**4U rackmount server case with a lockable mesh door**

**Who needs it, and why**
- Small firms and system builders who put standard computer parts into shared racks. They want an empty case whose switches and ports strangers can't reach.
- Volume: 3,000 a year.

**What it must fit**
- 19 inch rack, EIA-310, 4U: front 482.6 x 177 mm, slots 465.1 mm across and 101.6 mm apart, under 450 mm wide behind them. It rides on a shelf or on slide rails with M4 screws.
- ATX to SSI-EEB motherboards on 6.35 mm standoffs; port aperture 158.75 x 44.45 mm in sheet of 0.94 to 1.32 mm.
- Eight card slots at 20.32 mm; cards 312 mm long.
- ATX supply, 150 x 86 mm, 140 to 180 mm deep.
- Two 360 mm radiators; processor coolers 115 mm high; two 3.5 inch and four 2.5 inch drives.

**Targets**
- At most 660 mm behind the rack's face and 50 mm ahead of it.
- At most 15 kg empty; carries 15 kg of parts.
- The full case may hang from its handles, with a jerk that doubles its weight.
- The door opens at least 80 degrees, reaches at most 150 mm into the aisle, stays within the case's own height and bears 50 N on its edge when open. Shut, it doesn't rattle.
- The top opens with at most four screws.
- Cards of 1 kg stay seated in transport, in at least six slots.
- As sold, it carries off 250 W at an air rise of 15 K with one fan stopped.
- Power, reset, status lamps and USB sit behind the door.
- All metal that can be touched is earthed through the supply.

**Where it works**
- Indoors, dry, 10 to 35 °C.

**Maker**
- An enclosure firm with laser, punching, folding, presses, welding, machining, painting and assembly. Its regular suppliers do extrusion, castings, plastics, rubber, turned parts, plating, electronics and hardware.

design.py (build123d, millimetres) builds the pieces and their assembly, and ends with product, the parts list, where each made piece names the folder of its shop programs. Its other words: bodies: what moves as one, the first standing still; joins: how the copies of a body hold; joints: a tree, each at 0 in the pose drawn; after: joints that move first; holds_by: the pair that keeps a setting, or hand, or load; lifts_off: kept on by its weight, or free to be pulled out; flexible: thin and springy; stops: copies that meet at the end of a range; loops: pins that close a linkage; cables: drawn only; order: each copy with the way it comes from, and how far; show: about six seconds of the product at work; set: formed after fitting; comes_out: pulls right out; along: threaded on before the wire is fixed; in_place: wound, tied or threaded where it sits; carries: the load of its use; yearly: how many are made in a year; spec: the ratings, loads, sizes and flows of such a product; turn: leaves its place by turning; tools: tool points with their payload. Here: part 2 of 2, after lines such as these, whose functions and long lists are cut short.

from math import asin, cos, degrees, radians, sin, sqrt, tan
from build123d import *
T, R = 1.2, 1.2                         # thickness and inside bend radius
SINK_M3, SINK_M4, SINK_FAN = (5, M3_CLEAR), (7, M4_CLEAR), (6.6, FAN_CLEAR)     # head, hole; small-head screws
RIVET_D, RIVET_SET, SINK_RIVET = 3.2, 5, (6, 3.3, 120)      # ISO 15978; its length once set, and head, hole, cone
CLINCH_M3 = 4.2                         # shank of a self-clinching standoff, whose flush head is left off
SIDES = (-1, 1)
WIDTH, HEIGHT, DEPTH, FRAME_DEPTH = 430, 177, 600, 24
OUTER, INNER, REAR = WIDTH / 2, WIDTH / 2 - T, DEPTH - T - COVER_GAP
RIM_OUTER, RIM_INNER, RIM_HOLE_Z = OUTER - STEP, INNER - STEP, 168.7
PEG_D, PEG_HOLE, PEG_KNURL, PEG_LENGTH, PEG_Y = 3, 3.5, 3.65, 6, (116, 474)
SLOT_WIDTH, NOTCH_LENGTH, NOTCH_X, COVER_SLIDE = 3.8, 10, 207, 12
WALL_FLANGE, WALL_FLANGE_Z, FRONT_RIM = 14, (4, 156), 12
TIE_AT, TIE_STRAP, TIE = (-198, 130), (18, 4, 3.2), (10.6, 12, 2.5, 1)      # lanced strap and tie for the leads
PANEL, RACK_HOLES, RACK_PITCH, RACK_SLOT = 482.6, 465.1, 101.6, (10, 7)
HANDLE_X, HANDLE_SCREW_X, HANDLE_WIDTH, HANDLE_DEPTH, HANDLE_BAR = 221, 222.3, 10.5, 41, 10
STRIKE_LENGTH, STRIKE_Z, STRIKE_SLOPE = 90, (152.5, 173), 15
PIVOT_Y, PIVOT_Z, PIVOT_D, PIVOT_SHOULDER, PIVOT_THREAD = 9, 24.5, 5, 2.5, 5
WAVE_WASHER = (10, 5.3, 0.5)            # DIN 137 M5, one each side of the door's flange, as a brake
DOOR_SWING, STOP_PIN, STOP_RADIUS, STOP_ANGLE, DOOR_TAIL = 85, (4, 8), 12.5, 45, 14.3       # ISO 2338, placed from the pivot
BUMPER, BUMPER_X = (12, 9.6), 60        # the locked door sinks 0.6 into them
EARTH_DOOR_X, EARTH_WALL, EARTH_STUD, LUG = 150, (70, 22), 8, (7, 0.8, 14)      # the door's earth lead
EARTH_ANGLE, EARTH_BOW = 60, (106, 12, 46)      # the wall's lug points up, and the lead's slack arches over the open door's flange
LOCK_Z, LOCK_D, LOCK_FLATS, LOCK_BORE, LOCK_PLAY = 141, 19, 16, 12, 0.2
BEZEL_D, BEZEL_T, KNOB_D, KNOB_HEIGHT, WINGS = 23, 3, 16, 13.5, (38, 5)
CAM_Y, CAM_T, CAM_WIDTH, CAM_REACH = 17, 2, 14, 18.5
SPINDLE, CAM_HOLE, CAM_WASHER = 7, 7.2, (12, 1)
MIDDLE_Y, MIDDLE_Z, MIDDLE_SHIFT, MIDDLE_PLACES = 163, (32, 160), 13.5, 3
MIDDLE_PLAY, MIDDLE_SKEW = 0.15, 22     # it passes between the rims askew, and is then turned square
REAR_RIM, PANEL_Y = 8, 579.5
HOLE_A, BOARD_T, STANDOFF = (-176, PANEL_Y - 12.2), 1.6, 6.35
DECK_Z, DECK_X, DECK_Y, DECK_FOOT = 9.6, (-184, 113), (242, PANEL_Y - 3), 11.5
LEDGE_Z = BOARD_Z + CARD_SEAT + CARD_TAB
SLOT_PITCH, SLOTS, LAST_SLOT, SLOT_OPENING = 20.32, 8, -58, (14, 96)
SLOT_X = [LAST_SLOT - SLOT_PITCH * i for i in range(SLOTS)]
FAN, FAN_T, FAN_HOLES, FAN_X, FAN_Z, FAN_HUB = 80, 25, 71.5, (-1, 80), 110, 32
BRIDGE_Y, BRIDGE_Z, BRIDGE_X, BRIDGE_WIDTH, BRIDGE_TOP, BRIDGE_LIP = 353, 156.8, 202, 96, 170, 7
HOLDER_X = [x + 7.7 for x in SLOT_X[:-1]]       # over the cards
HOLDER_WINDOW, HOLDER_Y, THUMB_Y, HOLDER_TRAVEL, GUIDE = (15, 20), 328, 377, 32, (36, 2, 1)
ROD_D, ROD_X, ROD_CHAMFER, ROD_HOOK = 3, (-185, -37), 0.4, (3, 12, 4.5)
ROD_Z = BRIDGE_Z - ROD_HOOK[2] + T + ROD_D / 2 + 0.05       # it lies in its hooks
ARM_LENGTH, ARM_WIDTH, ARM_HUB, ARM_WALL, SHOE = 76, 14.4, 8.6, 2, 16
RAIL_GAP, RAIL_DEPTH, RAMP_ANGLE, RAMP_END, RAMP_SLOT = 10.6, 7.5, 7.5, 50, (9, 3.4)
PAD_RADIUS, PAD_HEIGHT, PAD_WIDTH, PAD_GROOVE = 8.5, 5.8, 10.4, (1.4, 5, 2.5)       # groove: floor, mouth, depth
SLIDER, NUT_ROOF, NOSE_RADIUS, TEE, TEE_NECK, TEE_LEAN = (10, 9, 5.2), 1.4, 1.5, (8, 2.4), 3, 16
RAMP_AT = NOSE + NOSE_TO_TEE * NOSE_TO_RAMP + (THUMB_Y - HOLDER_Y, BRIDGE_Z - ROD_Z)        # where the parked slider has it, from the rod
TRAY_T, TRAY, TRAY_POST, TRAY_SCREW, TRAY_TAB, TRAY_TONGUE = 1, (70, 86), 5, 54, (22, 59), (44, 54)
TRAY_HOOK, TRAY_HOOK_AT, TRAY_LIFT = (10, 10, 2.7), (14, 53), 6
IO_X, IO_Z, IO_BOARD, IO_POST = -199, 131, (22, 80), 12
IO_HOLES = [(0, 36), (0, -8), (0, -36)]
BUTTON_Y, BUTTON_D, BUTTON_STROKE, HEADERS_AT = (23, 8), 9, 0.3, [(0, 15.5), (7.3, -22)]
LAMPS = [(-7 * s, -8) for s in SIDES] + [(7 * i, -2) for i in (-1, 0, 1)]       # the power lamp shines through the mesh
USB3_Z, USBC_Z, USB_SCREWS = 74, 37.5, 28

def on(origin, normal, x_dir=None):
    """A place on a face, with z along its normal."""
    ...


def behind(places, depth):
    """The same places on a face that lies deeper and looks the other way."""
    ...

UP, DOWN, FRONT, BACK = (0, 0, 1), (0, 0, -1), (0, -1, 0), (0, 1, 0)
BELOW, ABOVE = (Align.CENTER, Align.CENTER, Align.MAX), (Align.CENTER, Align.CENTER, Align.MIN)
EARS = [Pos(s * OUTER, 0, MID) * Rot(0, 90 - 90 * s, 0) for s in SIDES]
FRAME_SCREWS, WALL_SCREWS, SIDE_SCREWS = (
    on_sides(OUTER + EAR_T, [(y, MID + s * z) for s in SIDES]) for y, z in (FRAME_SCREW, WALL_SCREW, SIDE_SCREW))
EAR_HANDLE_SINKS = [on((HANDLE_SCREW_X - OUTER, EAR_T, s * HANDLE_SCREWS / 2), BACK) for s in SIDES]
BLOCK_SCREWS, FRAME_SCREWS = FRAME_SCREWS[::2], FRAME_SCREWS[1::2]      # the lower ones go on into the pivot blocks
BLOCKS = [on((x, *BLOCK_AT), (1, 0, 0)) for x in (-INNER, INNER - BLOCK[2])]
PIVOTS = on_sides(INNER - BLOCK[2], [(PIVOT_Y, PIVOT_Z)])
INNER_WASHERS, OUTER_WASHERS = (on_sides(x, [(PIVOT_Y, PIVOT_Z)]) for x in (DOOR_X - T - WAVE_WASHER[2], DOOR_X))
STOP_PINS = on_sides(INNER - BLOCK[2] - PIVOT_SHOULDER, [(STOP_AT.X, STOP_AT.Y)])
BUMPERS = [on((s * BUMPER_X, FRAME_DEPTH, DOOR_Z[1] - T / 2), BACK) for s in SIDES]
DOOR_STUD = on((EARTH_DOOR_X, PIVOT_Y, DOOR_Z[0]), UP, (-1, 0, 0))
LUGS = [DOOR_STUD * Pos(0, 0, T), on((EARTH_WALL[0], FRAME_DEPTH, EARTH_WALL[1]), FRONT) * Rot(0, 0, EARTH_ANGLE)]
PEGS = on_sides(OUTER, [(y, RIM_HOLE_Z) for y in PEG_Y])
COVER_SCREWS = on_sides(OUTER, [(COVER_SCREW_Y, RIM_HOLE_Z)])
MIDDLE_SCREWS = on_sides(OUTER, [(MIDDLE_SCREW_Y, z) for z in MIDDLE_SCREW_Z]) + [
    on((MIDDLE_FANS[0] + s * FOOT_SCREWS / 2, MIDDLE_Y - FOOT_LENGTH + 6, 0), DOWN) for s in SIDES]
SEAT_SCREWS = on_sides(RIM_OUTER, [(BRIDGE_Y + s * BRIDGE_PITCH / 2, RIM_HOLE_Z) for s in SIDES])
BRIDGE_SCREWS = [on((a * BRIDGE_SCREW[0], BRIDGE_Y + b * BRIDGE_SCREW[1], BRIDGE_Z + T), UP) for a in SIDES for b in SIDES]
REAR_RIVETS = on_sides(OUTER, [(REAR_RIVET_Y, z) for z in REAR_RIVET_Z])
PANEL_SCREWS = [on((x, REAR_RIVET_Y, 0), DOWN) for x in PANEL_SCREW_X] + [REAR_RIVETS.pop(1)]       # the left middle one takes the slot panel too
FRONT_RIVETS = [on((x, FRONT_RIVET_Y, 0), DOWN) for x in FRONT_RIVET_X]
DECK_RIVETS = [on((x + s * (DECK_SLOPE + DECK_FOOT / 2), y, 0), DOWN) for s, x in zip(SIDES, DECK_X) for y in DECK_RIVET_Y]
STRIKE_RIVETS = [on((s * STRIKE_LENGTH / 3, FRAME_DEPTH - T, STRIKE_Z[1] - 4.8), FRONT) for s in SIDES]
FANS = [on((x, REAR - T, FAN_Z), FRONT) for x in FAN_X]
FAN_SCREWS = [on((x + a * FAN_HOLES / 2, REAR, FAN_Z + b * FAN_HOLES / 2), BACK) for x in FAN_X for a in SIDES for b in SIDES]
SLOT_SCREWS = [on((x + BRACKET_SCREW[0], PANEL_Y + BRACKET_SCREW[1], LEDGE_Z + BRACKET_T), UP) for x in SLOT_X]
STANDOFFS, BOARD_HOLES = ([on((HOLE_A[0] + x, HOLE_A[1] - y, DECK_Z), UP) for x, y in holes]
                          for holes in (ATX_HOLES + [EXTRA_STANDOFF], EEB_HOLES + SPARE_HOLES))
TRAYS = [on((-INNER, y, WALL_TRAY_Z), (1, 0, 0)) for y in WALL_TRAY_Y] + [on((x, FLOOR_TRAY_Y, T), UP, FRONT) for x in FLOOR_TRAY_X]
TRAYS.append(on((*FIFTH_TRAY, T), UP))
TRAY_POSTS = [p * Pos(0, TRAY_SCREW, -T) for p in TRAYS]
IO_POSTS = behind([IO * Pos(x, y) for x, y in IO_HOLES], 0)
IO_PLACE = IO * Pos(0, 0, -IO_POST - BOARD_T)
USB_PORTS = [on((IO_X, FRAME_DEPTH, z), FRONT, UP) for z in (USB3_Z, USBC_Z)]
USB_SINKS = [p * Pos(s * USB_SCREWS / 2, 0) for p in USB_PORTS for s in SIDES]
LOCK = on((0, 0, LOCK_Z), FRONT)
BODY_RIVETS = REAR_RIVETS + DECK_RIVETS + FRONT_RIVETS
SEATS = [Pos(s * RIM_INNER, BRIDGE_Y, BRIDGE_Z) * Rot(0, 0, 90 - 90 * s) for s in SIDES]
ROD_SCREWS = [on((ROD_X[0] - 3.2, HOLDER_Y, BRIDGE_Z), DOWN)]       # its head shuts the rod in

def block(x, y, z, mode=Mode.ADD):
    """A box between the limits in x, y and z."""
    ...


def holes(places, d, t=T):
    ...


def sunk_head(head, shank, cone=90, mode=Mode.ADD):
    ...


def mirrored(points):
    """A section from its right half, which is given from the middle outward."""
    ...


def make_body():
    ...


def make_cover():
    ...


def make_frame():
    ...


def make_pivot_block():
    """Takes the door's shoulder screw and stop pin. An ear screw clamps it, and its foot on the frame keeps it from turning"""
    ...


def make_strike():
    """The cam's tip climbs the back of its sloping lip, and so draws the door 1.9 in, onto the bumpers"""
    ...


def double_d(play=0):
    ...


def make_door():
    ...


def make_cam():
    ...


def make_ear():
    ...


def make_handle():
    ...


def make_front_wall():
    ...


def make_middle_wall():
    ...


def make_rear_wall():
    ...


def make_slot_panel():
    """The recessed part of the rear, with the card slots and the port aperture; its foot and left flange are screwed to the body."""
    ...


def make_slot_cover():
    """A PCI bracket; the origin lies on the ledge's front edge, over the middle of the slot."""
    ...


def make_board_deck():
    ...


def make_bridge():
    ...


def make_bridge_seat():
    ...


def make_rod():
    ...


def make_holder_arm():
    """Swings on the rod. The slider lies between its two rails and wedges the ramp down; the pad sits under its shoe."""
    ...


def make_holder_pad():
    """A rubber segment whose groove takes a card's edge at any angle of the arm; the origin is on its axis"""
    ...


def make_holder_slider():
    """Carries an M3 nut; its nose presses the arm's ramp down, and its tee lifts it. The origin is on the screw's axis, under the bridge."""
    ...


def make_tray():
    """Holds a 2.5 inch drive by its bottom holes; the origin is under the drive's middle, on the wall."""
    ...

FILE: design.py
def make_panel_board():
    with BuildPart() as board:
        with BuildSketch():
            RectangleRounded(*IO_BOARD, 2)
            with Locations(*IO_HOLES):
                Circle(1.6, mode=Mode.SUBTRACT)
        extrude(amount=BOARD_T)
    return board.part


# Bought pieces

def cross_recess(z, size, depth):
    with Locations((0, 0, z)):
        for angle in (0, 90):
            Box(size, size / 4, depth, rotation=(0, 0, angle), align=BELOW, mode=Mode.SUBTRACT)


def make_sunk_screw(d, length, head):
    with BuildPart() as screw:
        Cylinder(d / 2, length, align=BELOW)
        sunk_head(head, d)
        cross_recess(0, 0.7 * d, 0.4 * d)
    return screw.part

def make_pan_screw(d, length, head, height):
    with BuildPart() as screw:
        Cylinder(head / 2, height, align=ABOVE)
        fillet(screw.edges().sort_by(Axis.Z)[-1], height / 2)
        Cylinder(d / 2, length, align=BELOW)
        cross_recess(height, d, height / 2)
    return screw.part


def make_thumb_screw():
    with BuildPart() as screw:
        Cylinder(4, 9, align=ABOVE)
        chamfer(screw.edges().sort_by(Axis.Z)[-1], 0.6)
        Cylinder(1.5, 5, align=BELOW)
        cross_recess(9, 4, 2)
    return screw.part


def make_pivot_screw():
    with BuildPart() as screw:
        add(make_pan_screw(4, PIVOT_SHOULDER + PIVOT_THREAD, 8, 2.4))
        Cylinder(PIVOT_D / 2, PIVOT_SHOULDER, align=BELOW)
    return screw.part


def make_cam_screw():
    with BuildPart() as screw:
        Cylinder(CAM_WASHER[0] / 2, CAM_WASHER[1], align=ABOVE)
        with Locations((0, 0, CAM_WASHER[1])):
            add(make_pan_screw(4, 8, 8, 3.1))
    return screw.part


def make_rivet():
    with BuildPart() as rivet:
        Cylinder(RIVET_D / 2, 2 * T, align=BELOW)
        sunk_head(SINK_RIVET[0], RIVET_D, SINK_RIVET[2])
        with Locations((0, 0, -2 * T)):
            Cone(RIVET_D / 2, 2.2, RIVET_SET - 2 * T, align=BELOW)
        Hole(0.9, 1)
    return rivet.part


def make_bush(outside, bore, length):
    with BuildPart() as bush:
        Cylinder(outside / 2, length, align=ABOVE)
        Hole(bore / 2)
    return bush.part


def make_hexagon(flats, bore, height, depth):
    with BuildPart() as hexagon:
        with BuildSketch():
            RegularPolygon(flats / 2, 6, major_radius=False)
        extrude(amount=height)
        holes([Pos(0, 0, height)], bore, depth)
    return hexagon.part


def make_standoff():
    with BuildPart() as standoff:
        add(make_hexagon(5, 3, STANDOFF, 5))
        Cylinder(1.5, 4, align=BELOW)
    return standoff.part


def make_peg():
    with BuildPart() as peg:
        Cylinder(PEG_D / 2, PEG_LENGTH, align=BELOW)
        chamfer(peg.edges().sort_by(Axis.Z)[0], 0.5)
        Cylinder(PEG_KNURL / 2, T, align=BELOW)
    return peg.part


def make_pin(d, length):
    with BuildPart() as pin:
        Cylinder(d / 2, length, align=ABOVE)
        chamfer(pin.edges().sort_by(Axis.Z)[-1], 0.3)
    return pin.part

def make_bumper():
    with BuildPart() as bumper:
        Cylinder(BUMPER[0] / 2, BUMPER[1], align=BELOW)
        fillet(bumper.edges().sort_by(Axis.Z)[0], 1)
    return bumper.part


def make_lug():
    """A ring terminal, whose barrel points along x; its teeth are left off"""
    ring, t, length = LUG
    with BuildPart() as lug:
        Cylinder(ring / 2, t, align=ABOVE)
        block((0, length), (-1.5, 1.5), (0, t))
        block((length / 2, length), (-1.5, 1.5), (0, 3))
        Hole(1.6)
    return lug.part


def make_lock_barrel():
    with BuildPart() as barrel:
        Cylinder(BEZEL_D / 2, BEZEL_T, align=ABOVE)
        chamfer(barrel.edges().sort_by(Axis.Z)[-1], 1.5)
        extrude(double_d(), -(CAM_Y - 2.5))
        Hole(LOCK_BORE / 2)
    return barrel.part

def make_lock_knob():
    foot = BEZEL_T + 0.1
    with BuildPart() as knob:
        with BuildSketch(Plane.XZ) as wings:
            Polygon(*mirrored([(KNOB_D / 2 - 2, KNOB_HEIGHT - 1), (WINGS[0] / 2, foot + 5), (WINGS[0] / 2, foot)])[::-1], align=None)
            fillet(wings.vertices().group_by(Axis.Y)[1], 3)
        extrude(amount=WINGS[1] / 2, both=True)
        with Locations((0, 0, foot)):
            Cone(KNOB_D / 2 + 1, KNOB_D / 2 - 1, KNOB_HEIGHT - foot, align=ABOVE)
            Cylinder(LOCK_BORE / 2 - 0.05, foot + CAM_Y, align=BELOW)
        with Locations((0, 0, 2.4 - CAM_Y)):        # stop washer
            Cylinder(LOCK_BORE / 2 + 1.5, 2.4, align=BELOW)
        with Locations((0, 0, -CAM_Y)):
            Box(SPINDLE, SPINDLE, CAM_T - 0.2, align=BELOW)
        holes([on((0, 0, -CAM_Y - CAM_T), DOWN)], 4, 9)
        with Locations((0, 0, KNOB_HEIGHT)):        # the key's plug and slot
            Cylinder(4.5, 0.5, align=BELOW, mode=Mode.SUBTRACT)
            Box(1.5, 6, 6, align=BELOW, mode=Mode.SUBTRACT)
    return knob.part


def make_fan():
    """Its outlet face is z = 0."""
    with BuildPart() as fan:
        with BuildSketch():
            RectangleRounded(FAN, FAN, 4)
        extrude(amount=FAN_T)
        with BuildSketch(Plane.XY.offset(4)):
            Rectangle(FAN, FAN)
            Circle(FAN / 2 + 1.5, mode=Mode.SUBTRACT)
            with GridLocations(FAN_HOLES, FAN_HOLES, 2, 2):
                Circle(3.5, mode=Mode.SUBTRACT)
        extrude(amount=FAN_T - 8, mode=Mode.SUBTRACT)
        Hole(FAN / 2 - 1.5)
        with GridLocations(FAN_HOLES, FAN_HOLES, 2, 2):
            Hole(2.15)
        with BuildSketch():
            Circle(FAN_HUB / 2)
            for angle in (45, -45):
                Rectangle(FAN - 1, 3, rotation=angle)
        extrude(amount=3)
        Cylinder(4, FAN_T - 8, align=ABOVE)
    return fan.part


def make_rotor():
    with BuildPart() as rotor:
        with Locations((0, 0, FAN_T / 2 + 1)), PolarLocations(FAN / 4 + 5, 7):
            Box(FAN / 2 - 10, 22, 1.2, rotation=(45, 0, 0))
        Cylinder(FAN / 2 - 2.5, FAN_T, align=ABOVE, mode=Mode.INTERSECT)
        with Locations((0, 0, 3.5)):
            Cylinder(FAN_HUB / 2, FAN_T - 4.5, align=ABOVE)
        Cylinder(4.05, FAN_T - 7.9, align=ABOVE, mode=Mode.SUBTRACT)
    return rotor.part


def make_switch():
    with BuildPart() as switch:
        Box(12, 12, 4, align=ABOVE)
        holes([Pos(0, 0, 4)], 4.1, 3)
    return switch.part


def make_button():
    with BuildPart() as button:
        with Locations((0, 0, 4 + BUTTON_STROKE)):
            Cylinder(BUTTON_D / 2, IO_POST - 2, align=ABOVE)
            fillet(button.edges().sort_by(Axis.Z)[-1], 0.8)
            Cylinder(2, 2.5, align=BELOW)
    return button.part


def make_lamp():
    """A 3 mm LED on its spacer."""
    with BuildPart() as lamp:
        Cylinder(1.5, IO_POST + 1, align=ABOVE)
        fillet(lamp.edges().sort_by(Axis.Z)[-1], 1.4)
        Cylinder(2, IO_POST - 3, align=ABOVE)
    return lamp.part


def make_socket(mouth, tongue, corner):
    """A moulded panel socket on its lead; z = 0 is the panel's outside."""
    with BuildPart() as socket:
        with BuildSketch(Plane.XY.offset(-T)):
            SlotOverall(USB_SCREWS + 8, 10)
            with GridLocations(USB_SCREWS, 0, 2, 1):
                Circle(1.5, mode=Mode.SUBTRACT)
        extrude(amount=-7)
        with BuildSketch(Plane.XY.offset(-T)):
            RectangleRounded(19, 11, 2)
        extrude(amount=-24)
        with BuildSketch():
            RectangleRounded(mouth[0] + 0.8, mouth[1] + 0.8, corner + 0.4)
        extrude(amount=-T)
        with BuildSketch():
            RectangleRounded(*mouth, corner)
            with Locations((0, tongue[2])):
                Rectangle(*tongue[:2], mode=Mode.SUBTRACT)
        extrude(amount=-8.5, mode=Mode.SUBTRACT)
    return socket.part


def make_plug(width, height):
    with BuildPart() as plug:
        Box(width, 15, height, align=(Align.CENTER, Align.MIN, Align.MIN))
    return plug.part


def make_tie():
    width, height, band, t = TIE
    with BuildPart() as tie:
        with BuildSketch(Plane.XZ):
            RectangleRounded(width + 2 * t, height + 2 * t, 2 + t)
            RectangleRounded(width, height, 2, mode=Mode.SUBTRACT)
        extrude(amount=band / 2, both=True)
    return tie.part


# The leads are long enough for any motherboard's headers; until one takes them their plugs lie on the floor
PLUG_X, PLUG_Y, FAN_PLUG_Y = 170, (178, 194, 214, 234), 380
PLUGS = [Pos(PLUG_X, y, T) * Rot(0, 0, -90) for y in PLUG_Y]
FAN_PLUGS = [Pos(x, FAN_PLUG_Y, DECK_Z) for x in FAN_X]
TIE_PLACE = Pos(*TIE_AT, TIE_STRAP[2] + TIE[1] / 2)
BUNDLE = [(TIE_PLACE * Pos(x, 0, z)).position for x, z in ((2.5, 3.3), (2.5, -2), (-2.5, -2), (-2.5, 3.3))]
HEADERS = [IO_PLACE * Pos(*p) for p in HEADERS_AT]
DOOR_CRIMP, WALL_CRIMP = (Plane(p * Pos(LUG[2], 0, 1.5)) for p in LUGS)
SLIDERS = [Pos(x, THUMB_Y, BRIDGE_Z) for x in HOLDER_X]
ARMS = [Pos(x, HOLDER_Y, ROD_Z) for x in HOLDER_X]
SWITCHES = [IO_PLACE * Pos(0, y, BOARD_T) for y in BUTTON_Y]
LAMP_PLACES = [IO_PLACE * Pos(x, y, BOARD_T) for x, y in LAMPS]

if __name__ == "__main__":
    ear, handle, seat, tray, slot_cover = make_ear(), make_handle(), make_bridge_seat(), make_tray(), make_slot_cover()
    arm, slider, nut, thumb_screw = make_holder_arm(), make_holder_slider(), make_hexagon(5.5, 3, 2.4, 2.4), make_thumb_screw()
    fan, rotor, switch, button, lamp = make_fan(), make_rotor(), make_switch(), make_button(), make_lamp()
    screw_m3, screw_m4, pan_screw = make_sunk_screw(3, 5, SINK_M3[0]), make_sunk_screw(4, 6, SINK_M4[0]), make_pan_screw(3, 5, 5.6, 2.4)
    long_screw, fan_screw, pivot_screw = make_sunk_screw(4, 8, SINK_M4[0]), make_sunk_screw(5, 10, SINK_FAN[0]), make_pivot_screw()
    tray_post, board_post, pivot_block = make_bush(CLINCH_M3, 3, TRAY_POST), make_bush(CLINCH_M3, 3, IO_POST), make_pivot_block()
    rivet, peg, standoff, fan_plug = make_rivet(), make_peg(), make_standoff(), make_plug(10.5, 5)
    pad, wave_washer, stop_pin, bumper, lug = make_holder_pad(), make_bush(*WAVE_WASHER), make_pin(*STOP_PIN), make_bumper(), make_lug()
    assembly = Compound(children=[
        Location() * make_body(),  # Body-1
        Location() * make_cover(),  # Cover-1
        Location() * make_frame(),  # Frame-1
        Location() * make_strike(),  # Strike-1
        Location() * make_door(),  # Door-1
        Location() * make_front_wall(),  # Front wall-1
        Location() * make_middle_wall(),  # Middle wall-1
        Location() * make_rear_wall(),  # Rear wall-1
        Location() * make_slot_panel(),  # Slot panel-1
        Location() * make_board_deck(),  # Board deck-1
        Location() * make_bridge(),  # Bridge-1
        *[p * ear for p in EARS],  # Ear
        *[p * Pos(HANDLE_X - OUTER, 0) * handle for p in EARS],  # Handle
        *[p * pivot_block for p in BLOCKS],  # Pivot block
        *[p * seat for p in SEATS],  # Bridge seat
        *[p * tray for p in TRAYS],  # Drive tray
        *[Pos(x, PANEL_Y, LEDGE_Z) * slot_cover for x in SLOT_X],  # Slot cover
        on((ROD_X[0], HOLDER_Y, ROD_Z), (1, 0, 0)) * make_rod(),  # Holder rod-1
        *[p * arm for p in ARMS],  # Holder arm
        *[p * Pos(0, ARM_LENGTH, PAD_RADIUS - PAD_HEIGHT - ARM_WALL) * pad for p in ARMS],  # Holder pad
        *[p * slider for p in SLIDERS],  # Holder slider
        *[p * Pos(0, 0, -NUT_ROOF - 2.4) * nut for p in SLIDERS],  # Holder nut
        *[p * Pos(0, 0, T) * thumb_screw for p in SLIDERS],  # Thumb screw
        *[p * Pos(0, 0, TRAY_POST + TRAY_T) * thumb_screw for p in TRAY_POSTS],  # Thumb screw
        LOCK * make_lock_barrel(),  # Lock barrel-1
        LOCK * make_lock_knob(),  # Lock knob-1
        LOCK * Pos(0, 0, -T - 3) * make_hexagon(22, LOCK_D, 3, 3),  # Lock nut-1
        LOCK * Pos(0, 0, -CAM_Y - CAM_T) * make_cam(),  # Cam-1
        behind([LOCK], CAM_Y + CAM_T)[0] * make_cam_screw(),  # Cam screw-1
        *[p * fan for p in FANS],  # Fan
        *[p * rotor for p in FANS],  # Fan rotor
        IO_PLACE * make_panel_board(),  # Panel board-1
        *[p * switch for p in SWITCHES],  # Switch
        *[p * button for p in SWITCHES],  # Button
        LAMP_PLACES[0] * lamp,  # Power lamp-1
        LAMP_PLACES[1] * lamp,  # Disk lamp-1
        *[p * lamp for p in LAMP_PLACES[2:]],  # Network lamp
        USB_PORTS[0] * make_socket((12.5, 5.1), (11.1, 1.8, 1.2), 0.4),  # USB 3 socket-1
        USB_PORTS[1] * make_socket((8.34, 2.56), (6.7, 0.7, 0), 1.2),  # USB C socket-1
        PLUGS[0] * make_plug(13, 5),  # Panel plug-1
        PLUGS[1] * make_plug(13, 5),  # USB 2 plug-1
        PLUGS[2] * make_plug(22, 7),  # USB 3 plug-1
        PLUGS[3] * make_plug(12, 6),  # USB C plug-1
        *[p * fan_plug for p in FAN_PLUGS],  # Fan plug
        TIE_PLACE * make_tie(),  # Cable tie-1
        *[p * standoff for p in STANDOFFS],  # Standoff
        *[p * tray_post for p in TRAY_POSTS],  # Tray post
        *[p * board_post for p in IO_POSTS],  # Board post
        *[p * pivot_screw for p in behind(PIVOTS, PIVOT_SHOULDER)],  # Pivot screw
        *[p * wave_washer for p in INNER_WASHERS + OUTER_WASHERS],  # Wave washer
        *[p * stop_pin for p in STOP_PINS],  # Stop pin
        *[p * bumper for p in BUMPERS],  # Bumper
        DOOR_STUD * make_pin(3, EARTH_STUD),  # Earth stud-1
        *[p * lug for p in LUGS],  # Earth lug
        LUGS[0] * Pos(0, 0, LUG[1]) * nut,  # Earth nut-1
        *[p * peg for p in PEGS],  # Peg
        *[p * rivet for p in BODY_RIVETS + STRIKE_RIVETS],  # Rivet
        *[p * screw_m4 for p in FRAME_SCREWS + WALL_SCREWS + SIDE_SCREWS],  # Ear screw
        *[e * p * long_screw for e in EARS for p in EAR_HANDLE_SINKS],  # Handle screw
        *[p * long_screw for p in BLOCK_SCREWS],  # Block screw
        *[p * screw_m3 for p in COVER_SCREWS + MIDDLE_SCREWS + SEAT_SCREWS + PANEL_SCREWS + USB_SINKS],  # Sunk screw
        *[p * pan_screw for p in SLOT_SCREWS + BRIDGE_SCREWS + [q * Pos(0, 0, IO_POST + BOARD_T) for q in IO_POSTS] + ROD_SCREWS],  # Pan screw
        LUGS[1] * Pos(0, 0, LUG[1]) * pan_screw,  # Pan screw
        *[p * fan_screw for p in FAN_SCREWS],  # Fan screw
    ])


def copies(name, first, last=None):
    return [f"{name}-{i}" for i in range(first, (last or first) + 1)]


def put(names, way, travel=20):
    return {"put": names, "from": way, "travel": travel}


def fasten(name, first, places, sign=1):
    """Steps that bring these copies in, each along its own axis."""
    ways = {}
    for i, p in enumerate(places, first):
        ways.setdefault(tuple(round(sign * v) for v in Plane(p).z_dir), []).append(f"{name}-{i}")
    return [put(names, way) for way, names in ways.items()]


def made(folder, material, finish):
    return {"folder": folder, "material": material, "finish": finish}


def bought(name, finish, material, *threads):
    return {"bought": name, "finish": finish, "material": material, "threads": list(threads)}


def thread(male, d, pitch, start, end, x=0):
    return {"male": male, "d": d, "pitch": pitch, "from": [x, 0, start], "to": [x, 0, end]}


def lead(d, colour, start, tied, plug, height):
    """From the front panel through the tie, under the middle wall and across the floor."""
    end = (plug * Pos(0, 0, height / 2)).position
    return {"d": d, "finish": colour, "through": [["case", start.position, BACK], ["case", tied, BACK],
                                                  ["case", (tied.X + 60, end.Y, end.Z), (1, 0, 0)], ["case", end, (1, 0, 0)]]}


GALVANISED, ZINC, BLACK, STEEL = "galvanised steel DX51D", "zinc steel", "#303032 paint", "steel"
HOLDERS = range(1, len(HOLDER_X) + 1)
LOCK_NAME, FAN_NAME, SWITCH_NAME = "wing knob cam lock 19 mm, keyed, 90 degrees, bare thread, bore and shank", "fan 80 x 25 12 V 7.2 W 73 CFM 175 Pa PWM", "tactile switch 12 x 12 with cap, 12 V 50 mA"
LAMP_COPIES = ["Power lamp-1", "Disk lamp-1", *copies("Network lamp", 1, 3)]
SOCKET_NUTS = [thread(False, 3, 0.5, -T, -T - 7, s * USB_SCREWS / 2) for s in SIDES]
LONG_SCREW = bought("countersunk chassis screw M4x8, small head", "blackened steel", STEEL, thread(True, 4, 0.7, -1.5, -8))
COVER_FREE = {"cover screw 1": 3600, "cover screw 2": 3600}

product = {
    "name": "4U rackmount server case",
    "yearly": 3000,
    "pieces": {
        # Earth: the supply is screwed to bare zinc, and each coated piece is masked where it is fastened to the next; the door has a lead, and is masked under the lock's nut
        "Body": made("body", GALVANISED, BLACK) | {"inside": ZINC},
        "Cover": made("cover", GALVANISED, BLACK) | {"inside": ZINC},      # its bare underside lies on the body's masked rims
        "Frame": made("frame", GALVANISED, BLACK),
        "Strike": made("strike", GALVANISED, BLACK),
        "Door": made("door", GALVANISED, BLACK),
        "Front wall": made("front_wall", GALVANISED, BLACK),
        "Middle wall": made("middle_wall", GALVANISED, ZINC),
        "Rear wall": made("rear_wall", GALVANISED, ZINC),
        "Slot panel": made("slot_panel", GALVANISED, ZINC),
        "Board deck": made("board_deck", GALVANISED, ZINC),
        "Bridge": made("bridge", GALVANISED, ZINC),
        "Bridge seat": made("bridge_seat", GALVANISED, ZINC),
        "Ear": made("ear", "steel DC01", BLACK),
        "Cam": made("cam", "mild steel S235", ZINC),
        "Pivot block": made("pivot_block", "mild steel S235", ZINC),
        "Drive tray": made("drive_tray", "steel DC01", BLACK),
        "Slot cover": made("slot_cover", GALVANISED, ZINC),
        "Handle": made("handle", "aluminium A356", BLACK),
        "Holder rod": made("holder_rod", "stainless steel 304", "stainless steel"),
        "Holder arm": made("holder_arm", "ABS V0", "black plastic"),
        "Holder slider": made("holder_slider", "ABS V0", "black plastic"),
        "Holder pad": made("holder_pad", "rubber NBR", "black rubber"),
        "Panel board": made("panel_board", "FR4", "green"),
        "Holder nut": {"bought": "ISO4032 M3"},
        "Thumb screw": bought("thumb screw M3x5", "nickel", STEEL, thread(True, 3, 0.5, 0, -5)),
        # The key, its wafers and the quarter-turn stop are inside the lock and not drawn
        "Lock barrel": bought(LOCK_NAME, BLACK, "zinc", thread(True, LOCK_D, 1, 0, 2.5 - CAM_Y)),
        "Lock knob": bought(LOCK_NAME, BLACK, "zinc", thread(False, 4, 0.7, 0.2 - CAM_Y - CAM_T, 9 - CAM_Y - CAM_T)),
        "Lock nut": bought("thin nut M19x1", ZINC, STEEL, thread(False, LOCK_D, 1, 0, 3)),
        "Cam screw": bought("pan head screw M4x8 with captive washer 12 x 1, thread lock", ZINC, STEEL, thread(True, 4, 0.7, 0, CAM_WASHER[1] - 8)),
        "Fan": bought(FAN_NAME, "black plastic", "PBT-GF30") | {"grams": 55},
        "Fan rotor": bought(FAN_NAME, "black plastic", "PBT-GF30") | {"grams": 25},
        "Switch": bought(SWITCH_NAME, "black plastic", "PA6"),
        "Button": bought(SWITCH_NAME, "dark grey plastic", "ABS"),
        "Power lamp": bought("LED green 3 mm on spacer, 10 mA", "green plastic", "PC"),
        "Disk lamp": bought("LED red 3 mm on spacer, 10 mA", "red plastic", "PC"),

        "Network lamp": bought("LED yellow 3 mm on spacer, 10 mA", "yellow plastic", "PC"),
        "USB 3 socket": bought("USB 3.0 type A panel socket on its lead", "#2a3fa0 plastic", "PVC", *SOCKET_NUTS),
        "USB C socket": bought("USB 3.1 type C panel socket on its lead", "black plastic", "PVC", *SOCKET_NUTS),
        "Panel plug": bought("front panel lead, seven two-pin header plugs", "black plastic", "PA6"),
        "USB 2 plug": bought("USB 2.0 header plug 2x5", "black plastic", "PA6"),
        "USB 3 plug": bought("USB 3.0 header plug 19 pin", "#2a3fa0 plastic", "PA6"),
        "USB C plug": bought("USB 3.1 header plug key A", "black plastic", "PA6"),
        "Fan plug": bought("header plug 4 pin PWM", "black plastic", "PA6"),
        "Cable tie": bought("cable tie 100 x 2.5", "black plastic", "PA6") | {"flexible": True},

        "Standoff": bought("hexagon standoff M3 x 6.35, male and female", "brass", "brass", thread(True, 3, 0.5, 0, -4), thread(False, 3, 0.5, STANDOFF, STANDOFF - 5)),
        "Tray post": {"bought": f"STANDOFF M3x{TRAY_POST}"},
        "Board post": {"bought": f"STANDOFF M3x{IO_POST}"},
        "Pivot screw": bought("shoulder screw M4, shoulder 5 x 2.5, thread lock", "blackened steel", STEEL, thread(True, 4, 0.7, -PIVOT_SHOULDER, -PIVOT_SHOULDER - PIVOT_THREAD)),
        "Wave washer": {"bought": "DIN137 M5"},
        "Stop pin": {"bought": "ISO2338 {}x{}".format(*STOP_PIN)},
        "Bumper": {"bought": "FOOT {}x{}".format(*BUMPER)},
        "Earth stud": {"bought": f"STUD M3x{EARTH_STUD}"},
        "Earth lug": bought("toothed ring terminal M3, on an earth lead of 1.5 mm2", "tin", "brass"),
        "Earth nut": {"bought": "ISO4032 M3"},
        "Peg": bought("self-clinching flush pilot pin 3 x 6", BLACK, STEEL),
        "Rivet": bought("countersunk blind rivet 3.2 x 6", "blackened steel", STEEL) | {"set": True},
        "Ear screw": bought("countersunk chassis screw M4x6, small head", "blackened steel", STEEL, thread(True, 4, 0.7, -1.5, -6)),
        "Handle screw": LONG_SCREW,
        "Block screw": LONG_SCREW,
        "Sunk screw": bought("countersunk chassis screw M3x5, small head", "blackened steel", STEEL, thread(True, 3, 0.5, -1, -5)),
        "Pan screw": {"bought": "ISO7045 M3x5"},
        "Fan screw": bought("thread-forming case screw 5x10, countersunk", "nickel", STEEL, thread(True, 5, -2, -T, -10)),
    },
    "bodies": {
        "case": [],
        "door": ["Door-1", "Lock barrel-1", "Lock nut-1", "Earth stud-1", "Earth lug-1", "Earth nut-1"],
        "knob": ["Lock knob-1", "Cam-1", "Cam screw-1"],
        "cover": ["Cover-1", *copies("Peg", 1, 4)],
        **{f"cover screw {i}": [f"Sunk screw-{i}"] for i in (1, 2)},
        **{f"rotor {i}": [f"Fan rotor-{i}"] for i in (1, 2)},
        **{f"button {i}": [f"Button-{i}"] for i in (1, 2)},
        **{f"arm {i}": [f"Holder arm-{i}", f"Holder pad-{i}"] for i in HOLDERS},
        **{f"slider {i}": [f"Holder slider-{i}", f"Holder nut-{i}", f"Thumb screw-{i}"] for i in HOLDERS},
    },
    "joins": [
        # Pegs, posts and stud are clinched, before their sheets are coated
        *[[name, "Cover-1", "press"] for name in copies("Peg", 1, 4)],
        *[[name, "Body-1", "press"] for name in copies("Tray post", 1, len(TRAYS))],
        *[[name, "Front wall-1", "press"] for name in copies("Board post", 1, len(IO_POSTS))],
        ["Earth stud-1", "Door-1", "press"],
        *[[f"Stop pin-{i}", f"Pivot block-{i}", "press"] for i in (1, 2)],
        *[[name, "Front wall-1", "glue"] for name in copies("Bumper", 1, 2)],
        *[[f"Holder pad-{i}", f"Holder arm-{i}", "glue"] for i in HOLDERS],
        ["Slot panel-1", "Rear wall-1", "weld"],        # four spot welds along the ledge's lip
        *[[name, "Panel board-1", "solder"] for name in copies("Switch", 1, 2) + LAMP_COPIES],
        *[[f"{name} plug-1", "Body-1", "rests"] for name in ("Panel", "USB 2", "USB 3", "USB C")],
        *[[name, "Board deck-1", "rests"] for name in copies("Fan plug", 1, 2)],
    ],
    "joints": [
        {"name": "door", "type": "hinge", "on": "case", "moves": "door", "at": [0, PIVOT_Y, PIVOT_Z], "axis": [1, 0, 0],
         "range": [0, DOOR_SWING], "after": {"lock": 90}, "holds_by": ["Wave washer-3", "Door-1"]},
        {"name": "lock", "type": "hinge", "on": "door", "moves": "knob", "at": [0, 0, LOCK_Z], "axis": BACK, "range": [0, 90],
         "holds_by": ["Lock knob-1", "Lock barrel-1"]},
        {"name": "cover", "type": "slide", "on": "case", "moves": "cover", "at": [0, PEG_Y[0], RIM_HOLE_Z], "axis": BACK,
         "range": [0, COVER_SLIDE + (NOTCH_LENGTH - PEG_D) / 2], "after": COVER_FREE, "lifts_off": True},
        *[{"name": f"cover screw {i}", "type": "screw", "on": "case", "moves": f"cover screw {i}", "at": p.position, "axis": Plane(p).z_dir,
           "pitch": 0.5, "range": [0, 3600], "comes_out": True} for i, p in enumerate(COVER_SCREWS, 1)],
        *[{"name": f"fan {i}", "type": "hinge", "on": "case", "moves": f"rotor {i}", "at": p.position, "axis": FRONT} for i, p in enumerate(FANS, 1)],
        *[{"name": name, "type": "slide", "on": "case", "moves": f"button {i}", "at": p.position, "axis": BACK, "range": [0, BUTTON_STROKE]}
          for i, name, p in zip((1, 2), ("power", "reset"), SWITCHES)],
        *[{"name": f"holder {i}", "type": "slide", "on": "case", "moves": f"slider {i}", "at": p.position, "axis": FRONT,
           "range": [0, HOLDER_TRAVEL], "holds_by": [f"Thumb screw-{i}", "Bridge-1"]} for i, p in zip(HOLDERS, SLIDERS)],
        *[{"name": f"arm {i}", "type": "hinge", "on": "case", "moves": f"arm {i}", "at": [x, HOLDER_Y, ROD_Z], "axis": [-1, 0, 0]}
          for i, x in zip(HOLDERS, HOLDER_X)],
    ],
    "loops": [{"type": "slot", "between": [f"arm {i}", f"slider {i}"], "at": (p * Pos(0, RAMP_AT.X, RAMP_AT.Y)).position, "axis": [1, 0, 0],
               "along": [0, cos(radians(RAMP_ANGLE)), -sin(radians(RAMP_ANGLE))]} for i, p in zip(HOLDERS, ARMS)],
    "stops": [{"joint": "door", "at": 0, "between": ["Door-1", "Bumper-1"]}, {"joint": "door", "at": DOOR_SWING, "between": ["Door-1", "Stop pin-1"]}],
    "cables": [
        lead(4, "black rubber", HEADERS[0], BUNDLE[0], PLUGS[0], 5),
        lead(4, "black rubber", HEADERS[1], BUNDLE[1], PLUGS[1], 5),
        lead(5, "#2a3fa0 plastic", USB_PORTS[0] * Pos(0, 0, -T - 24), BUNDLE[2], PLUGS[2], 7),
        lead(4, "black rubber", USB_PORTS[1] * Pos(0, 0, -T - 24), BUNDLE[3], PLUGS[3], 6),
        {"d": 2.5, "finish": "green plastic", "through": [["door", DOOR_CRIMP.origin, DOOR_CRIMP.x_dir], ["case", EARTH_BOW, DOOR_CRIMP.x_dir],
                                                          ["case", WALL_CRIMP.origin, -WALL_CRIMP.x_dir]]},
        *[{"d": 3, "finish": "black rubber", "through": [["case", (f * Pos(20, -FAN / 2 + 2, FAN_T)).position, FRONT],
                                                         ["case", (p * Pos(0, 15, 2.5)).position, FRONT]]} for f, p in zip(FANS, FAN_PLUGS)],
    ],
    "order": [
        {"put": ["Body-1"]},
        *fasten("Tray post", 1, TRAY_POSTS, -1),
        put(["Middle wall-1"], UP, 180) | {"turn": {"at": [0, MIDDLE_Y - WALL_FLANGE / 2, 0], "axis": UP, "angle": MIDDLE_SKEW}},
        *fasten("Sunk screw", 3, MIDDLE_SCREWS),
        put(["Board deck-1"], UP, 180),
        *fasten("Rivet", 6, DECK_RIVETS),
        *fasten("Standoff", 1, STANDOFFS),
        {"group": "rear", "steps": [
            {"put": ["Rear wall-1"]}, put(["Slot panel-1"], FRONT, 40),
            put(copies("Slot cover", 1, SLOTS), UP, 175), put(copies("Pan screw", 1, SLOTS), UP, 60),
            *[put([f"Fan-{i}", f"Fan rotor-{i}"], FRONT, 40) for i in (1, 2)], *fasten("Fan screw", 1, FAN_SCREWS)]},
        put(["@rear"], BACK, 40),
        *fasten("Rivet", 1, REAR_RIVETS),
        *fasten("Sunk screw", 13, PANEL_SCREWS),
        {"group": "board", "steps": [{"put": ["Panel board-1"]}, *[put([f"Switch-{i}", f"Button-{i}"], FRONT) for i in (1, 2)], put(LAMP_COPIES, FRONT)]},
        {"group": "front", "steps": [
            {"put": ["Front wall-1"]}, *fasten("Board post", 1, IO_POSTS, -1), put(["Strike-1"], FRONT), *fasten("Rivet", 16, STRIKE_RIVETS),
            put(["Bumper-1", "Bumper-2", "Earth lug-2"], FRONT), put(["Pan screw-17"], FRONT),
            put(["USB 3 socket-1", "USB C socket-1"], BACK, 30), *fasten("Sunk screw", 18, USB_SINKS),
            put(["@board"], BACK, 30), *fasten("Pan screw", 13, IO_POSTS)]},
        put(["@front"], FRONT, 40),
        *fasten("Rivet", 12, FRONT_RIVETS),
        *[{"group": f"pivot {i}", "steps": [{"put": [f"Pivot block-{i}"]}, put([f"Stop pin-{i}"], [-s, 0, 0])]} for i, s in enumerate(SIDES, 1)],
        {"group": "door", "steps": [
            {"put": ["Door-1"]}, put(["Earth stud-1"], DOWN), put(["Earth lug-1"], UP), put(["Earth nut-1"], UP),
            put(["Lock barrel-1", "Lock knob-1"], FRONT, 30), put(["Lock nut-1"], BACK), put(["Cam-1"], BACK), put(["Cam screw-1"], BACK),
            *fasten("Wave washer", 1, PIVOTS, -1), *fasten("Pivot screw", 1, PIVOTS, -1), *fasten("Wave washer", 3, PIVOTS),
            *[put([f"@pivot {i}"], [s, 0, 0]) for i, s in enumerate(SIDES, 1)]]},
        {"group": "bezel", "steps": [{"put": ["Frame-1"]}, put(["@door"], BACK, 45)]},
        {"put": ["@bezel"], "path": [[-(STRIKE_LENGTH + CAM_WIDTH) / 2 - 2, 0, 0], [0, -40, 0]]},
        *[step for i, s in enumerate(SIDES, 1) for step in (
            {"group": f"ear {i}", "steps": [{"put": [f"Ear-{i}"]}, put([f"Handle-{i}"], FRONT), put(copies("Handle screw", 2 * i - 1, 2 * i), BACK, 60)]},
            put([f"@ear {i}"], [s, 0, 0]))],
        *fasten("Ear screw", 1, FRAME_SCREWS + WALL_SCREWS + SIDE_SCREWS),
        *fasten("Block screw", 1, BLOCK_SCREWS),
        {"put": copies("Drive tray", 1, 2), "path": [[0, 0, TRAY_LIFT], [30, 0, 0], [0, 0, 150]]},
        {"put": ["Drive tray-4"], "path": [[TRAY_LIFT, 0, 0], [0, 0, 20], [-30, 0, 0], [0, 0, 170]]},
        {"put": ["Drive tray-3"], "path": [[TRAY_LIFT, 0, 0], [0, 0, 190]]},
        {"put": ["Drive tray-5"], "path": [[0, TRAY_LIFT, 0], [0, 0, 20], [-30, 0, 0], [0, 0, 170]]},
        {"put": copies("Thumb screw", 8, 9), "path": [[30, 0, 0], [0, 0, 50]]},
        {"put": copies("Thumb screw", 10, 12), "path": [[0, 0, 20], [-20, 0, 0], [0, 0, 170]]},
        put([f"{name} plug-1" for name in ("Panel", "USB 2", "USB 3", "USB C")] + copies("Fan plug", 1, 2), UP, 180),
        {"put": ["Cable tie-1"], "in_place": "tied"},
        *[{"put": [f"Bridge seat-{i}"], "path": [[-15 * s, 0, 0], [0, 0, 30]]} for i, s in enumerate(SIDES, 1)],
        *fasten("Sunk screw", 9, SEAT_SCREWS),
        *[step for i in HOLDERS for step in (
            {"group": f"slider {i}", "steps": [{"put": [f"Holder slider-{i}"]}, put([f"Holder nut-{i}"], [1, 0, 0])]},
            {"group": f"holder {i}", "steps": [{"put": [f"Holder arm-{i}"]}, put([f"Holder pad-{i}"], DOWN),
                                               {"put": [f"@slider {i}"], "path": [[0, 10, -10 * tan(radians(RAMP_ANGLE))], [0, 0, 20]]}]})],
        {"group": "bridge", "steps": [
            {"put": ["Bridge-1"]}, *[put([f"@holder {i}"], DOWN) for i in HOLDERS], put(copies("Thumb screw", 1, 7), UP),
            put(["Holder rod-1"], [-1, 0, 0], 170), *fasten("Pan screw", 16, ROD_SCREWS)]},
        put(["@bridge"], UP, 50),
        *fasten("Pan screw", 9, BRIDGE_SCREWS),
        {"group": "cover", "steps": [{"put": ["Cover-1"]}, *fasten("Peg", 1, PEGS)]},
        {"put": ["@cover"], "path": [[0, COVER_SLIDE, 0], [0, 0, 30]]},
        *fasten("Sunk screw", 1, COVER_SCREWS),
    ],
    "show": [
        {"move": {"lock": 90}, "seconds": 0.6},
        {"move": {"door": DOOR_SWING}, "seconds": 1},
        {"move": {"power": BUTTON_STROKE}, "seconds": 0.2},
        {"move": {"power": 0}, "light": True, "seconds": 0.2},
        {"move": {"fan 1": 1440, "fan 2": 1440}, "seconds": 1.2, "steady": True},
        {"move": {"door": 0}, "seconds": 1},
        {"move": {"lock": 0}, "seconds": 0.6},
        {"move": COVER_FREE, "seconds": 0.7},
        {"move": {"cover": COVER_SLIDE}, "seconds": 0.5},
    ],
    # Motherboard with cooler and cards, drives, supply, and two radiators with their fans
    "carries": [{"on": [name], "newtons": n} for name, n in
                (("Board deck-1", 60), ("Bridge-1", 15), ("Body-1", 25), ("Front wall-1", 25), ("Middle wall-1", 25))],
    "spec": {
        "size": [PANEL, DEPTH + HANDLE_DEPTH, HEIGHT],
        "grams": 12800,
        "volts": 12,        # the fans; lamps and ports take 5, all from the motherboard
        "loads": [{"on": "Handle-1", "newtons": 270, "way": FRONT}, {"joint": "door", "newtons": 50}],     # carried full with a jerk; leant on
        "mates": [["Ear-1", "rack 19 4U"], ["Slot cover-1", "PCIe bracket"], ["Fan-1", "fan 80"], ["Rear wall-1", "fan 80 seat"],
                  ["Front wall-1", "fan 120 seat"], ["Middle wall-1", "fan 120 seat"]],
        "swap": {"pull": FRONT, "grip": "Handle-1", "tools": True},     # on rails or a shelf, which are not part of it
        "air": {"in": FRONT, "watts": 250, "rise": 15},     # asked of either of its two fans, and missed as drawn, without flaps; hotter builds add up to six
    },
}
